**Adapter card for a 2.5 inch U.2 drive**

**Who and why**
- Workshops and small server owners have U.2 NVMe drives but no U.2 bay. They want to run one drive in a spare PCI Express slot.

**What it connects**
- Host: PCIe x4 card edge, 2 x 32 contacts at 1.0 mm. Edge 1.57 mm thick and 34.3 mm long, with a 1.9 mm key 57.15 mm from the card's bracket end.
- Chassis: full-height opening for a 120 x 18.42 mm bracket, slots 20.32 mm apart.
- Drive: 69.85 x 100.45 mm, 7 to 15 mm thick, up to 200 g, SFF-8639 plug. Four M3 holes underneath, 61.72 x 76.6 mm apart, the first pair 14 mm from the plug end.
- Case lamp lead: two pins at 2.54 mm.

**Targets**
- Four lanes at PCIe generation 4 speed.
- Up to 25 W to the drive from the slot's 12 V.
- Cooled by the host's air, about 1.5 m/s.
- Withstands the 59 N that plugging in a drive may take.
- Two loaded cards fit in neighbouring slots without touching.
- Card and drive reach at most 170 mm behind the bracket's outer face, and 110 mm above the finger edge.
- At most 75 g without the drive.
- Drive activity visible from behind the computer.
- Drive changed with the computer off, using only a screwdriver.
- Indoor use, 5 to 50 °C.

**Business**
- 30,000 a year.
- Factory cost at most $12, to sell near $30.

**Who makes it**
- We assemble circuit boards and have a small press shop.
- We can pay for one new hard tool, and we do no moulding.
- Our line solders one face of a board per pass; a second pass costs extra.

## Design

**What the slot and the drive leave open**

The card edge, the bracket opening and the drive are fixed. I choose where the drive sits, what carries it and how the signals cross. Three loads matter: 59 N when the drive is plugged in, 2 N of drive weight, and 25 W, which is 2.1 A at 12 V. The last also becomes heat in the drive.

A repeater chip would make the signals easier, but it costs several dollars of a $12 card. I keep the card passive: copper from slot to drive, no controller. That makes short lanes the first rule of the layout.

**Placing the drive**

I measure height from the finger edge and length from the board's bracket end. Standing the drive upright would shorten the board. But 12.75 mm of card edge, 100.45 mm of drive and about 8 mm of receptacle make 121 mm, over the 110 mm limit. So the drive lies lengthwise.

It could sit close behind the bracket. Moving it 30 mm forward from where I put it would save 30 mm of board. The straight line from the far end of the card edge to the farthest upper contact would then grow from about 90 to 105 mm. Centring the receptacle on the card edge instead takes the card to 171 mm behind the bracket's outer face, over the 170 mm limit. I settle on the receptacle's pegs at 44.5 mm, just ahead of the card edge, which starts at 45 mm. The drive's plug end is then at 50 mm and its back at 150.45 mm. The board ends at 151.3 mm.

The drive's middle is 61.1 mm up. Its lower side is 26.2 mm above the finger edge, clear of the host's slot, and its upper side is level with the board's 96 mm top edge.

**What carries the drive**

A steel tray of 70 x 100 x 1 mm weighs 55 g and, with a 16 g bracket and even a small board, would break the 75 g limit. The board is there anyway, so the drive lies on it and is screwed from below. An M3 x 4 screw passes 1.57 mm of board and enters the drive by 2.43 mm.

The plug has to go fully home before the screws are tightened, so the four holes are slots, 5.8 x 3.8 mm. A screw has 1.4 mm of play each way lengthwise and 0.4 mm across. No latch is needed, since the drive is only changed with the host off.

A solid board would cover the drive's whole underside. A 41 x 54 mm window opens about a third of it to the air. The strips left beside the window are 14.4 and 27.9 mm wide. With the card horizontal, the rear screws put about half of the drive's 2 N on the board, 63 mm behind the window's front edge. That is 60 N mm on a section modulus of 42.3 x 1.57² / 6 = 17 mm³, or under 4 MPa.

**Board and receptacle**

The board is four-layer FR4. On two layers, ground would be about 1.5 mm from the pairs, and lines of the right impedance would be too wide for fingers at 1.0 mm. With four, the pairs run on the outer layers over ground planes, and 12 V has an island on the third layer. Routing asks for rounded inside corners; I use 0.5 mm at the window and the shoulders.

We do no moulding, so the receptacle is a catalogue part: 68 contacts, surface mounted, its slot 3.5 mm over the board. Three contacts share the drive's current at 0.7 A each, against a rating of 1.5 A.

Solder tails alone should not take the plugging force. Two 1.65 mm pegs sit in 1.78 mm holes, and two metal locks push barbed forks through plated slots. The force acts 3.5 mm above the board and tips the housing about its feet, 4.75 mm from the forks. Each lock then pulls 59 x 3.5 / 4.75 / 2 = 22 N. On two prongs of 0.35 x 0.3 mm that is about 104 MPa, before the soldered shoulders help. The forks are soldered with paste printed over their slots, so the receptacle and the chip parts share one face and one pass.

**Bracket**

The bracket has 81 holes in its face and five bends. Cutting and folding it singly would mean 150,000 bends a year, so the one hard tool goes here, as a progressive die. The material is 0.85 mm DC01 steel, nickel plated.

Separate angle pieces would add parts and joints. Instead, two ears bend out of the lower edge and the board lies on them. The sheet alone holds only 1.7 turns of an M3 thread, so each hole is drawn into a collar, 1.65 mm deep in all, which gives 3.3 turns. The lower screw sits 8.4 mm above the finger edge, below the board's 12.75 mm shoulder. A tab on the board reaches down to 4.5 mm to meet it.

A flange 2.8 mm deep runs along the other long edge for 94 mm. It makes the plain strip about four times as stiff. The 78 vents are 2 mm holes at 3 mm pitch, which leaves webs of 1 mm, more than the sheet's thickness. The activity lamp sits at the board's front edge behind one vent of the lowest row.

**Order of assembly**

1. Print paste, place the chip parts, then press in the receptacle. Its barbs hold it down.
2. Reflow, inspect, and solder the two-pin lamp header.
3. Slide the bracket on from the front, ears under the board.
4. Drive two M3 x 4 screws from above.
5. Test for shorts and for a four-lane link. Pack with four drive screws.

**Check against the brief**

- Host, chassis, drive and lamp lead: met in outline. The interface sizes are as given, with two 1.0 mm holes at 2.54 mm for the header. Inside the case, the bracket's flange stands 0.4 mm past the 18.42 mm width, which the slot pitch allows. The 2 x 32 fingers and all other copper aren't in the model yet and must still be laid out.
- Generation 4 speed: to be tested. The card has no repeater to fall back on.
- 25 W: to be tested for the heating of the board's copper. The receptacle has room, with 0.7 A against 1.5 A a contact.
- Cooling: missed for a 15 mm drive at 25 W with a card next door, otherwise to be tested. It is the weakest point. Carrying 25 W at a 15 K rise takes 1.4 l/s. The bracket's holes total 279 mm² and pass about 0.4 l/s at 1.5 m/s. With a 15 mm drive and a card next door, the gap over the drive passes about 0.4 l/s, which means a rise near 50 K. A hot, thick drive needs an empty slot beside it. Slot pitch and drive fix that gap, so I see no cheap cure and ask the buyer before release: is the empty slot acceptable?
- 59 N plugging: missed if the user holds only the bracket, otherwise to be tested. The locks' forks look sound, at 104 MPa against some 500 for hard phosphor bronze; their grip in the housing is to be tested. But the push falls almost in line with the upper ear, 5.5 mm above its mid-plane. If that ear takes it alone, it sees 59 x 5.5 / 0.95 mm³ = 340 MPa, beyond the yield of DC01. A wider ear would not cure this: with the card held by the bracket's tab, 40 mm away, the face beside the tab sees 59 x 40 / 2.3 mm³, or over 1,000 MPa. The card must be steadied by its board, so white print on the board's upper face, between bracket and receptacle, is to read "Hold the board, not the bracket, to plug in the drive". That wording isn't in the program so far. A user can still overlook it, so the miss stands, and the buyer must say whether a warning is enough.
- Drive weight of 200 g: met. Under 4 MPa beside the window, and about 8 MPa at the card edge if the slot alone held the card. If the bracket alone resisted sideways tipping, an ear would carry about 2.2 N and see under 20 MPa. FR4 breaks near 350 MPa and DC01 yields from about 140.
- Neighbouring slots: met. A 15 mm drive leaves 3.75 mm to the next board; 2.4 mm screw heads there leave 1.35 mm. That drive does stand 0.5 mm above the 14.47 mm that the card standard allows for parts; whether it may is another question for the buyer.
- Reach: met, 153.2 mm behind the bracket's outer face. Above the finger edge, board and drive reach 96 mm and the bracket's tab 105.8 mm.
- Mass: met, 65 g. The bare board is about 32 g and the bracket 16 g; copper, receptacle, solder and small parts make up the rest.
- Activity visible from behind: to be tested for brightness through the vent.
- Drive change: met. One chassis screw frees the card and four screws free the drive.
- 5 to 50 °C indoors: not shown at the warm end. FR4, LCP and nickel-plated steel all suit the range, but in a 50 °C room the 50 K rise above puts the air near 100 °C. The limits of the drive and the chip parts have to be checked against that.
- Cost: not costed. Parts, assembly and the die's share must be added up against the $12 before release. The passive circuit, single reflow pass, catalogue receptacle and one-piece bracket serve it.

One more open point: until the chassis holds it, the bracket bends easily at the relief beside its first ear. I estimate 7 N at the tab end, still to be tested. Handling can exceed that, so the flange must be deeper there, by an amount yet to be worked out.

design.py (build123d, millimetres) builds the pieces and their assembly, and ends with product, the parts list, where each made piece names the folder of its shop programs. Its other words: bodies: what moves as one, the first standing still; joins: how the copies of a body hold; flexible: thin and springy; order: each copy with the way it comes from, and how far; show: about six seconds of the product at work; stands: false if it is held, hung or bolted down; mounted: what a wall, door or bench holds; part_of: the larger machine; carries: the load of its use; yearly: how many are made in a year; spec: the ratings, loads, sizes and flows of such a product; tools: tool points with their payload.

FILE: design.py
"""U.2 NVMe to PCIe x4 adapter card: a passive board, a stamped bracket and a bought SFF-8639 receptacle."""
from math import radians, tan

from build123d import *


# Board: x = 0 at the fingers' edge, y = 0 at the bracket's end, underside on z = 0
BOARD_T, BOARD_H, BOARD_L = 1.57, 96, 151.3
ROUTER_R = 0.5
# Card edge, PCIe CEM x4
SHOULDER_X, GUARD_X = -12.75, -4.5
FRONT_GUARD_L, MID_GUARD_Y = 15, (33.35, 41.35)
TONGUE_Y, TONGUE_CHAMFER = (45, 79.3), 0.5
KEY_Y, KEY_W, KEY_DEPTH = 57.15, 1.9, 8.4
BEVEL_ANGLE, BEVEL_DEPTH = 20, 1.3
# Seat of a 2.5 inch drive, SFF-8201; the four M3 x 4 screws that go in with the drive are packed loose and left out
DRIVE_X, DRIVE_Y = -61.1, 50  # middle of the drive's plug end
DRIVE_HOLES_ACROSS, DRIVE_HOLES_ALONG = 61.72, (14, 90.6)
SLOT_L, SLOT_W = 5.8, 3.8  # an M3 screw has 1.4 of play each way along, 0.4 across
SLOTS = [(DRIVE_X + side * DRIVE_HOLES_ACROSS / 2, DRIVE_Y + y) for side in (-1, 1) for y in DRIVE_HOLES_ALONG]
WINDOW_W, WINDOW_L, WINDOW_Y = 41, 54, 104.3
SCREWS_X, SCREW_Y, SCREW_HOLE_D = (-64.9, -8.4), 6.2, 3.2  # bracket screws
SCREW_L, HEAD_D, HEAD_H, HEAD_R, CROSS = 4, 5.6, 2.4, 1.3, (3, 0.7, 1.3)  # ISO 7045 M3 x 4
HEADER_X, HEADER_Y, HEADER_PITCH, HEADER_HOLE_D = -89, 17.8, 2.54, 1  # two-pin header for a case lamp

# Receptacle, SFF-8639: origin on the board's top between the pegs, mouth toward +y
PLUG_OFFSET, PEG_SETBACK = 4.8, 5.5
SOCKET_X, SOCKET_Y = DRIVE_X - PLUG_OFFSET, DRIVE_Y - PEG_SETBACK
BODY_W, BODY_Y, BODY_Z, BODY_CHAMFER = 37, (2.6, 10), (1.3, 5.5), 1.2
BLOCK_X, BLOCK_Y, BLOCK_H = (16.3, 23.2), (-0.3, 5.3), 4.2
FOOT_X, FOOT_Y, FOOT_H, FOOT_CHAMFER, RIB_W, RIB_TOP_Y = (17.2, 20.4), -2.4, 1.3, 0.2, 1.2, -0.8
CHEEK_Y, CHEEK_CHAMFER = -1.1, 0.8
POST_X, POST_Y, POST_T, POST_TAPER, POST_TIP = (17.8, 20.4), 11.6, 1.4, 1.3, (0.9, 0.4)
MOUTH_W, MOUTH_H, MOUTH_Z, MOUTH_DEPTH, LEAD_IN = 33.7, 1.4, 3.5, 4.7, 0.3
KEYWAY_X, KEYWAY_W, KEYWAY_DROP, KEYWAY_WALL = 5.08, 5.3, 1.1, 1
PEG_X, PEG_D, PEG_L, PEG_HOLE_D = 19, 1.65, 2.2, 1.78
LOCK_X, LOCK_Y, LOCK_T, LOCK_L, LOCK_H = 22, 2.35, 0.3, 4.7, 3.2
LOCK_SLOT, LOCK_LAND, PASTE_ROOM = (0.8, 1.9), (1.4, 4), 0.3  # the land takes the lock's shoulders, the slot its fork
FORK_ROOM, FORK_ROOT_Z = 2.4, 2.2  # window in the lock, in which two prongs spring
PRONG = [(0.9, FORK_ROOT_Z), (0.9, -1.4), (1.05, -1.9), (0.75, -2.7), (0.55, -2.7), (0.55, FORK_ROOT_Z)]  # its barb catches under the board
FINE_PITCH, FINE_W, WIDE_PITCH, WIDE_W = 0.8, 0.45, 1.27, 0.6
CONTACT_T, CONTACT_R, CHANNEL_H, CHANNEL_SHIFT, COMB_L = 0.2, 0.4, 1.1, 0.3, 0.6
UPPER_X = [15.48 - FINE_PITCH * n for n in range(40)]  # E7-E16, S8-S28, E17-E25
LOWER_X = [15.88 - WIDE_PITCH * n for n in (*range(7), *range(11, 26))]  # S1-S7, P1-P15
KEY_X = [KEYWAY_X + FINE_PITCH * (2.5 - n) for n in range(6)]  # E1-E6
UPPER_Z, LOWER_Z, KEY_Z = 5, 2, 0.9
UPPER_LAND, UPPER_SHOULDER = (-1.95, 0.5, 2), 1.6  # y, width and length of the solder land; y where the contact turns level
LOWER_LAND, LOWER_SHOULDER, KEY_LAND, KEY_SHOULDER = (0.83, 0.65, 2.05), 2.3, (1.24, 0.5, 2), 2.5
TAIL_L, NECK_Z = 1.5, (0.4, 0.75)  # a contact narrows to its tail
TOE_MARGIN, SIDE_MARGIN = 0.35, 0.1  # land left round a tail for the solder's fillet
BEAM = [(5.5, 0), (8.2, 1.1), (9.1, 0.5)]  # y and lift of knee, nose and tip; the drive's 1.23 tongue spreads the noses

# Bracket, PCIe full height: x = 0 under the screw tab, y = 0 on the outer face, z = 0 on the lower edge
SHEET_T, BEND_R, CORNER_R = 0.85, 0.45, 0.45  # plated, it is the standard's 0.86
GRAIN_R = 0.8  # the bends of tab and tip lie along the strip's grain
BEND_OUT = SHEET_T + BEND_R
BRACKET_L, BRACKET_W = 120, 18.42
BRACKET_X, BRACKET_Y, SEAT_Z = -104.9, -1.9, 1.1  # its place by the board; the board lies at SEAT_Z
TAB_L, TAB_W, TAB_DROP, TAB_R = 11.43, 19.05, 3.17, 1.9
TAB_TOP = TAB_W - TAB_DROP
TAB_STEP_X, RAMP_X = 2.5, 4.3
NOTCH_Y, NOTCH_W, NOTCH_R = 5.08, 4.42, 2.2  # for the chassis screw, which stands at z = 0
TAB_SLOT_Z, TAB_SLOT_W, TAB_SLOT_DEPTH = 6, 3.05, 3.6
TIP_X, TIP_W, TIP_R, TIP_BEND_X, TIP_ANGLE = 112.75, 10.2, 1.9, 115, 5
FLANGE_X, FLANGE_Z, FLANGE_DEPTH, FLANGE_R, FLANGE_RELIEF = (6.4, 100.4), 18.8, 2.8, 1, 1.8
EAR_W, EAR_L, EAR_R, EAR_SHIFT = 7.9, 11.8, 2, 0.3
RELIEF_W, RELIEF_PAST = 1, 0.5
THREAD_D, COLLAR_H = 3, 0.8  # the thread is cold formed in a bore of 2.75
VENT_D, VENT_PITCH, VENT_X, VENT_Z, PORT_ROOM = 2, 3, 40.1, 9.6, 4
PORT_D, PORTS_X, TIP_HOLE_X = 3.8, (62.2, 77.2), 110
FIVE, FOUR = (-2, -1, 0, 1, 2), (-1.5, -0.5, 0.5, 1.5)  # rows of the staggered columns
VENT_COLUMNS = [
    *[(VENT_X + VENT_PITCH * n, rows) for n, rows in enumerate([FIVE, FOUR] * 3)],
    *[(x - PORT_ROOM, (-2, 2)) for x in PORTS_X], *[(x, (-1.5, 1.5)) for x in PORTS_X],
    (PORTS_X[0] + PORT_ROOM, FIVE), (sum(PORTS_X) / 2, FOUR),
    *[(PORTS_X[1] + PORT_ROOM + VENT_PITCH * n, rows) for n, rows in enumerate([FIVE, FOUR] * 2 + [FIVE[1:], FOUR] * 2)]]
VENTS = [(x, VENT_Z + VENT_PITCH * row) for x, rows in VENT_COLUMNS for row in rows]
PORTS = [*[(x, VENT_Z) for x in PORTS_X], (TIP_HOLE_X, BRACKET_W / 2)]
LAMP_X, LAMP_Y = BRACKET_X + VENT_X + 4 * VENT_PITCH, 2.2  # the activity lamp shines out through a vent of the lowest row
EAR_HOLES_X, EAR_HOLE_Y = [x - BRACKET_X for x in SCREWS_X], SCREW_Y - BRACKET_Y
EARS = [x + EAR_SHIFT for x in EAR_HOLES_X]
EAR_ROOT_Z, FLANGE_ROOT_Z = SEAT_Z + BEND_R, FLANGE_Z - BEND_OUT
TIP_STEP = (BRACKET_W - TIP_W) / 2
BOARD_Z = TAB_DROP + SEAT_Z
TOP_Z = BOARD_Z + BOARD_T


def relief(x, root, mouth, side):
    """Corners of the notch beside a bend that ends at x."""
    floor = root + (RELIEF_PAST if root > mouth else -RELIEF_PAST)
    return [(x, root), (x, floor, CORNER_R), (x + side, floor, CORNER_R), (x + side, mouth, CORNER_R)]


# Corners (x, z, radius) of the face's two long edges, from the tab to the tip's bend
LOWER_EDGE = [
    (GRAIN_R, -TAB_DROP), (TAB_STEP_X, -TAB_DROP, CORNER_R), (TAB_STEP_X + TAB_DROP, 0, CORNER_R),
    *[p for x in EARS for p in relief(x - EAR_W / 2, EAR_ROOT_Z, 0, -RELIEF_W)[::-1] + relief(x + EAR_W / 2, EAR_ROOT_Z, 0, RELIEF_W)],
    (TIP_X - TIP_STEP, 0, CORNER_R), (TIP_X, TIP_STEP, CORNER_R), (TIP_BEND_X, TIP_STEP)]
UPPER_EDGE = [
    (GRAIN_R, TAB_TOP), (RAMP_X, TAB_TOP, CORNER_R), (FLANGE_X[0], FLANGE_ROOT_Z),
    *relief(FLANGE_X[1], FLANGE_ROOT_Z, BRACKET_W, FLANGE_RELIEF),
    (TIP_X - TIP_STEP, BRACKET_W, CORNER_R), (TIP_X, BRACKET_W - TIP_STEP, CORNER_R), (TIP_BEND_X, BRACKET_W - TIP_STEP)]
# Corners (distance from the outer face, z, radius) of the screw tab
TAB_EDGE = [
    (GRAIN_R, TAB_TOP), (TAB_L, TAB_TOP, TAB_R),
    (TAB_L, TAB_SLOT_Z + TAB_SLOT_W / 2, CORNER_R), (TAB_L - TAB_SLOT_DEPTH, TAB_SLOT_Z + TAB_SLOT_W / 2, CORNER_R),
    (TAB_L - TAB_SLOT_DEPTH, TAB_SLOT_Z - TAB_SLOT_W / 2, CORNER_R), (TAB_L, TAB_SLOT_Z - TAB_SLOT_W / 2, CORNER_R),
    (TAB_L, -TAB_DROP, TAB_R), (NOTCH_Y + NOTCH_W / 2, -TAB_DROP, TAB_R),
    (NOTCH_Y + NOTCH_W / 2, NOTCH_W / 2, NOTCH_R), (NOTCH_Y - NOTCH_W / 2, NOTCH_W / 2, NOTCH_R),
    (NOTCH_Y - NOTCH_W / 2, -TAB_DROP, FLANGE_R), (GRAIN_R, -TAB_DROP)]


def rounded(corners):
    """A face through corners (x, y) or (x, y, radius)."""
    with BuildSketch(mode=Mode.PRIVATE) as sketch:
        with BuildLine():
            Polyline([c[:2] for c in corners], close=True)
        make_face()
        for x, y, radius in (c for c in corners if len(c) == 3):
            fillet(sketch.vertices().sort_by_distance((x, y, 0))[0], radius)
    return sketch.sketch


def leaf(width, length, radius):
    """Corners of a leaf that stands on the origin and has its two far corners rounded."""
    return [(-width / 2, 0), (-width / 2, length, radius), (width / 2, length, radius), (width / 2, 0)]


def make_outline():
    """The board as routed, with its window and the drive's slots."""
    with BuildSketch(mode=Mode.PRIVATE) as outline:
        add(rounded([
            (-BOARD_H, 0), (GUARD_X, 0), (GUARD_X, FRONT_GUARD_L), (SHOULDER_X, FRONT_GUARD_L, ROUTER_R),
            (SHOULDER_X, MID_GUARD_Y[0], ROUTER_R), (GUARD_X, MID_GUARD_Y[0]), (GUARD_X, TONGUE_Y[0]), (0, TONGUE_Y[0]),
            (0, TONGUE_Y[1]), (SHOULDER_X, TONGUE_Y[1], ROUTER_R), (SHOULDER_X, BOARD_L), (-BOARD_H, BOARD_L)]))
        with Locations((0, (MID_GUARD_Y[1] + TONGUE_Y[0]) / 2)):
            SlotOverall(-2 * SHOULDER_X, TONGUE_Y[0] - MID_GUARD_Y[1], mode=Mode.SUBTRACT)
        with Locations((0, KEY_Y)):
            SlotOverall(2 * KEY_DEPTH, KEY_W, mode=Mode.SUBTRACT)
        chamfer(vertices().group_by(Axis.X)[-1], TONGUE_CHAMFER)
        with Locations((DRIVE_X, WINDOW_Y)):
            RectangleRounded(WINDOW_W, WINDOW_L, ROUTER_R, mode=Mode.SUBTRACT)
        with Locations(SLOTS):
            SlotOverall(SLOT_L, SLOT_W, rotation=90, mode=Mode.SUBTRACT)
    return outline.sketch


def make_board():
    with BuildPart() as board:
        with BuildSketch():
            add(make_outline())
        extrude(amount=BOARD_T)
        with Locations([(x, SCREW_Y) for x in SCREWS_X]):
            Hole(SCREW_HOLE_D / 2)
        with Locations([(HEADER_X, HEADER_Y - n * HEADER_PITCH) for n in (0, 1)]):
            Hole(HEADER_HOLE_D / 2)
        with Locations([(SOCKET_X + x, SOCKET_Y) for x in (-PEG_X, PEG_X)]):
            Hole(PEG_HOLE_D / 2)
        with BuildSketch():
            with Locations([(SOCKET_X + x, SOCKET_Y + LOCK_Y) for x in (-LOCK_X, LOCK_X)]):
                SlotOverall(LOCK_SLOT[1], LOCK_SLOT[0], rotation=90)
        extrude(amount=BOARD_T, mode=Mode.SUBTRACT)
        with BuildSketch(Plane.XZ):  # lead-in bevel on both faces of the tongue
            rise = BEVEL_DEPTH * tan(radians(BEVEL_ANGLE))
            Polygon((-BEVEL_DEPTH, 0), (0, 0), (0, rise), align=None)
            Polygon((-BEVEL_DEPTH, BOARD_T), (0, BOARD_T - rise), (0, BOARD_T), align=None)
        extrude(amount=-BOARD_L, mode=Mode.SUBTRACT)
    return board.part


def fold(root, outward, inside, angle, radius, width, corners):
    """A bend and the leaf beyond it; root is the middle of its start on the sheet's inside face."""
    start = Plane(root, x_dir=Vector(outward).cross(Vector(inside)), z_dir=inside)
    axis = Axis(start.origin + start.z_dir * radius, start.x_dir)
    with BuildPart(mode=Mode.PRIVATE) as flap:
        with BuildSketch(start):
            add(rounded(corners))
        extrude(amount=-SHEET_T)
    with BuildPart(mode=Mode.PRIVATE) as bend:
        with BuildSketch(Plane(root, x_dir=start.x_dir, z_dir=-start.y_dir)):
            Rectangle(width, SHEET_T, align=(Align.CENTER, Align.MAX))
        revolve(axis=axis, revolution_arc=angle)
        add(flap.part.rotate(axis, angle))
    return bend.part


def make_bracket():
    with BuildPart() as bracket:
        with BuildSketch(Plane.XZ):
            add(rounded(LOWER_EDGE + UPPER_EDGE[::-1]))
            with Locations(VENTS):
                Circle(VENT_D / 2, mode=Mode.SUBTRACT)
            with Locations(PORTS):
                Circle(PORT_D / 2, mode=Mode.SUBTRACT)
        extrude(amount=-SHEET_T)
        tab_z = TAB_TOP - TAB_W / 2
        add(fold((GRAIN_R, 0, tab_z), (-1, 0, 0), (0, -1, 0), 90, GRAIN_R, TAB_W, [(z - tab_z, y - GRAIN_R, *r) for y, z, *r in TAB_EDGE]))
        add(fold((TIP_BEND_X, 0, BRACKET_W / 2), (1, 0, 0), (0, -1, 0), TIP_ANGLE, GRAIN_R, TIP_W, leaf(TIP_W, BRACKET_L - TIP_BEND_X, TIP_R)))
        flange_l = FLANGE_X[1] - FLANGE_X[0]
        add(fold((sum(FLANGE_X) / 2, SHEET_T, FLANGE_ROOT_Z), (0, 0, 1), (0, 1, 0), 90, BEND_R, flange_l, leaf(flange_l, FLANGE_DEPTH - BEND_OUT, FLANGE_R)))
        for x in EARS:
            add(fold((x, SHEET_T, EAR_ROOT_Z), (0, 0, -1), (0, 1, 0), 90, BEND_R, EAR_W, leaf(EAR_W, EAR_L - BEND_OUT, EAR_R)))
        with Locations([(x, EAR_HOLE_Y, SEAT_Z) for x in EAR_HOLES_X]):  # drawn collars, tapped M3
            Cylinder((THREAD_D + SHEET_T) / 2, SHEET_T + COLLAR_H, align=(Align.CENTER, Align.CENTER, Align.MAX))
            Hole(THREAD_D / 2, SHEET_T + COLLAR_H)
    return bracket.part


def make_receptacle():
    with BuildPart() as end:
        with Locations((BLOCK_X[0], BLOCK_Y[0])):
            Box(BLOCK_X[1] - BLOCK_X[0], BLOCK_Y[1] - BLOCK_Y[0], BLOCK_H, align=Align.MIN)
        with Locations((FOOT_X[0], FOOT_Y)):
            Box(FOOT_X[1] - FOOT_X[0], BLOCK_Y[0] - FOOT_Y, FOOT_H, align=Align.MIN)
        chamfer(end.edges().filter_by(Axis.X).group_by(Axis.Y)[0].sort_by(Axis.Z)[-1], FOOT_CHAMFER)
        with BuildSketch(Plane.YZ.offset(FOOT_X[1])):  # rib on the foot
            Polygon((FOOT_Y, FOOT_H - FOOT_CHAMFER), (BLOCK_Y[0], FOOT_H - FOOT_CHAMFER), (BLOCK_Y[0], BLOCK_H), (RIB_TOP_Y, BLOCK_H), align=None)
        extrude(amount=-RIB_W)
        with BuildSketch(Plane.YZ.offset(BLOCK_X[0])):  # cheek beside the tails
            Polygon((CHEEK_Y, 0), (BLOCK_Y[0], 0), (BLOCK_Y[0], BLOCK_H), (CHEEK_Y, BLOCK_H - CHEEK_CHAMFER), align=None)
        extrude(amount=FOOT_X[0] - BLOCK_X[0])
        with BuildSketch(Plane.XZ.offset(-BLOCK_Y[1])):  # guide post with a pointed tip
            with Locations((sum(POST_X) / 2, MOUTH_Z)):
                Rectangle(POST_X[1] - POST_X[0], POST_T)
        extrude(amount=BLOCK_Y[1] - POST_Y + POST_TAPER)
        with BuildSketch(Plane.XZ.offset(-POST_Y)):
            with Locations((sum(POST_X) / 2, MOUTH_Z)):
                Rectangle(*POST_TIP)
        loft([end.faces().sort_by(Axis.Y)[-1], *end.pending_faces])
        with Locations((PEG_X, 0)):
            Cylinder(PEG_D / 2, PEG_L, align=(Align.CENTER, Align.CENTER, Align.MAX))
        chamfer(end.edges().sort_by(Axis.Z)[0], LEAD_IN)
        with Locations((LOCK_X, BLOCK_Y[0])):
            Box(LOCK_T, LOCK_L, LOCK_H, align=(Align.CENTER, Align.MIN, Align.MIN), mode=Mode.SUBTRACT)
        with Locations((FOOT_X[1], BLOCK_Y[0])):  # the block stands clear of the lock's solder paste
            Box(BLOCK_X[1] - FOOT_X[1], BLOCK_Y[1] - BLOCK_Y[0], PASTE_ROOM, align=Align.MIN, mode=Mode.SUBTRACT)
    rear = (Align.CENTER, Align.MIN, Align.MIN)
    length = BODY_Y[1] - BODY_Y[0]
    with BuildPart() as housing:
        with Locations((0, BODY_Y[0], BODY_Z[0])):
            Box(BODY_W, length, BODY_Z[1] - BODY_Z[0], align=rear)
        chamfer(housing.edges().filter_by(Axis.Z).group_by(Axis.Y)[-1], BODY_CHAMFER)
        with Locations((0, BODY_Y[0])):
            Box(BODY_W, BLOCK_Y[1] - BODY_Y[0], BODY_Z[0], align=rear)
        with Locations((KEYWAY_X, BODY_Y[0], BODY_Z[0] - KEYWAY_DROP)):
            Box(KEYWAY_W + 2 * KEYWAY_WALL, length, KEYWAY_DROP, align=rear)
        add([end.part, end.part.mirror(Plane.YZ)])
        with BuildSketch(Plane.XZ.offset(-BODY_Y[1])):  # slot for the drive's keyed tongue
            with Locations((0, MOUTH_Z)):
                Rectangle(MOUTH_W, MOUTH_H)
            with Locations((KEYWAY_X, MOUTH_Z - KEYWAY_DROP)):
                Rectangle(KEYWAY_W, MOUTH_H)
        extrude(amount=MOUTH_DEPTH, mode=Mode.SUBTRACT)
        front = housing.faces().filter_by(Plane.XZ).filter_by_position(Axis.Y, BODY_Y[1], BODY_Y[1])[0]
        chamfer(front.inner_wires()[0].edges(), LEAD_IN)
        for places, width, z in ((UPPER_X, FINE_W, UPPER_Z - CHANNEL_SHIFT), (LOWER_X, WIDE_W, LOWER_Z + CHANNEL_SHIFT),
                                 (KEY_X, FINE_W, KEY_Z + CHANNEL_SHIFT)):
            with Locations([(x, BODY_Y[0], z) for x in places]):  # a channel for each contact
                Box(width, length - 2 * LEAD_IN, CHANNEL_H, align=(Align.CENTER, Align.MIN, Align.CENTER), mode=Mode.SUBTRACT)
        with Locations([(x, BODY_Y[0], UPPER_Z) for x in UPPER_X]):  # comb where the upper tails leave
            Box(FINE_W, COMB_L, CHANNEL_H, align=rear, mode=Mode.SUBTRACT)
    return housing.part


def make_contact(land, shoulder, z, toward, width):
    """A solder tail on its land, and at height z a beam whose nose points up or down into the slot."""
    toe, side = land[0] - land[2] / 2 + TOE_MARGIN, land[1] / 2 - SIDE_MARGIN
    path = [(toe, CONTACT_T / 2), (toe + TAIL_L, CONTACT_T / 2), (shoulder, z), *[(y, z + toward * lift) for y, lift in BEAM]]
    with BuildPart() as contact:
        with BuildSketch(Plane.YZ):
            with BuildLine():
                FilletPolyline(path, radius=CONTACT_R)
            trace(line_width=CONTACT_T)
        extrude(amount=width / 2, both=True)
        with BuildSketch(Plane.XZ):  # neck
            Polygon((side, 0), (width / 2, 0), (width / 2, NECK_Z[1]), (side, NECK_Z[0]), align=None)
            mirror(about=Plane.YZ)
        extrude(amount=BODY_Y[1], both=True, mode=Mode.SUBTRACT)
    return contact.part


def make_lock():
    with BuildPart() as lock:
        with BuildSketch(Plane.YZ):
            with Locations((BLOCK_Y[0], 0)):
                Rectangle(LOCK_L, LOCK_H, align=Align.MIN)
            with Locations((LOCK_Y, 0)):  # barbed fork, which holds the receptacle down until it is soldered
                Rectangle(FORK_ROOM, FORK_ROOT_Z, align=(Align.CENTER, Align.MIN), mode=Mode.SUBTRACT)
                Polygon(PRONG[::-1], align=None)
                Polygon([(-y, z) for y, z in PRONG], align=None)
        extrude(amount=LOCK_T / 2, both=True)
    return lock.part

def make_screw():
    with BuildPart() as screw:
        Cylinder(HEAD_D / 2, HEAD_H, align=(Align.CENTER, Align.CENTER, Align.MIN))
        fillet(screw.edges().sort_by(Axis.Z)[-1], HEAD_R)
        Cylinder(THREAD_D / 2, SCREW_L, align=(Align.CENTER, Align.CENTER, Align.MAX))
        with BuildSketch(Plane.XY.offset(HEAD_H)):
            Rectangle(*CROSS[:2])
            Rectangle(*CROSS[:2], rotation=90)
        extrude(amount=-CROSS[2], mode=Mode.SUBTRACT)
    return screw.part

if __name__ == "__main__":
    upper = make_contact(UPPER_LAND, UPPER_SHOULDER, UPPER_Z, -1, FINE_W)
    lower = make_contact(LOWER_LAND, LOWER_SHOULDER, LOWER_Z, 1, WIDE_W)
    key = make_contact(KEY_LAND, KEY_SHOULDER, KEY_Z, 1, FINE_W)
    lock, screw = make_lock(), make_screw()
    assembly = Compound(children=[
        Location((0, 0, BOARD_Z)) * make_board(),  # Board-1
        Location((BRACKET_X, BRACKET_Y, TAB_DROP)) * make_bracket(),  # Bracket-1
        *[Location((x, SCREW_Y, TOP_Z)) * screw for x in SCREWS_X],  # Bracket screw
        Location((SOCKET_X, SOCKET_Y, TOP_Z)) * make_receptacle(),  # Receptacle-1
        *[Location((SOCKET_X + x, SOCKET_Y, TOP_Z)) * upper for x in UPPER_X],  # Upper contact
        *[Location((SOCKET_X + x, SOCKET_Y, TOP_Z)) * lower for x in LOWER_X],  # Lower contact
        *[Location((SOCKET_X + x, SOCKET_Y, TOP_Z)) * key for x in KEY_X],  # Key contact
        *[Location((SOCKET_X + x, SOCKET_Y, TOP_Z)) * lock for x in (-LOCK_X, LOCK_X)],  # Board lock
    ])

SOCKET = "SFF-8639 (U.2) receptacle, 68 contacts, right angle, slot 3.5 over the board, surface mount, 1.5 A a contact"
SOCKET_METAL = {"Upper contact": len(UPPER_X), "Lower contact": len(LOWER_X), "Key contact": len(KEY_X), "Board lock": 2}
SOLDERED = [f"{name}-{n + 1}" for name, count in SOCKET_METAL.items() for n in range(count)]
ACTIVITY = [(False, 1), (True, 1), (False, 0.5), (True, 0.5), (False, 0.5), (True, 2.5)]  # the lamp blinks as a drive works
product = {
    "name": "U.2 NVMe to PCIe x4 adapter card",
    "yearly": 30000,
    "pieces": {
        "Board": {"folder": "board", "material": "FR4", "finish": "#9c0616 plastic"},  # red solder mask, white print, gold fingers
        "Bracket": {"folder": "bracket", "material": "steel DC01", "finish": "nickel"},
        "Bracket screw": {"bought": "ISO7045 M3x4"},  # with a locking patch on the thread, tightened to 0.4 N m
        "Receptacle": {"bought": SOCKET, "material": "LCP V0", "finish": "black plastic", "grams": 2.2},
        # All contacts are gold at the nose and tin at the tail
        "Upper contact": {"bought": SOCKET, "material": "phosphor bronze", "finish": "tin"},
        "Lower contact": {"bought": SOCKET, "material": "phosphor bronze", "finish": "tin"},
        "Key contact": {"bought": SOCKET, "material": "phosphor bronze", "finish": "tin"},
        "Board lock": {"bought": SOCKET, "material": "phosphor bronze", "finish": "tin", "flexible": True},
    },
    "bodies": {"card": []},
    "joins": [[copy, "Board-1", "solder"] for copy in SOLDERED],  # all in one reflow, the locks pin-in-paste
    "order": [
        {"put": ["Board-1"]},
        {"put": ["Receptacle-1", *SOLDERED], "from": [0, 0, 1], "travel": 10},
        {"put": ["Bracket-1"], "from": [0, -1, 0], "travel": 20},
        {"put": ["Bracket screw-1", "Bracket screw-2"], "from": [0, 0, 1], "travel": 20},
    ],
    "show": [{"light": light, "seconds": seconds} for light, seconds in ACTIVITY],
    "carries": [{"on": ["Board-1"], "newtons": 2}],  # a drive of 200 g, with the card lying flat
    "stands": False,
    "mounted": ["Bracket-1"],  # the host's slot also holds the board by its tongue
    "part_of": "server or desktop computer",
    "spec": {
        "mates": [["Board-1", "PCIe card"], ["Bracket-1", "PCIe bracket"], ["Receptacle-1", "SFF-8639"], ["Board-1", "holes 76.6 x 61.72"]],
        "swap": {"pull": [-1, 0, 0], "grip": "Bracket-1", "tools": True},  # host off, its chassis screw undone
        "air": {"in": [0, 1, 0], "watts": 25, "rise": 15},  # the drive's heat, carried by the host's air
        "amps": {f"Lower contact-{n}": 0.7 for n in (20, 21, 22)},  # P13-P15 share the drive's 2.1 A
        "loads": [{"on": "Receptacle-1", "newtons": 59, "way": [0, -1, 0], "at": [SOCKET_X, DRIVE_Y, TOP_Z + MOUTH_Z]}],  # the drive is plugged in
        "volts": 12, "watts": 25, "grams": 65, "size": [165, 122, 22],  # the watts are passed on to the drive
    },
}
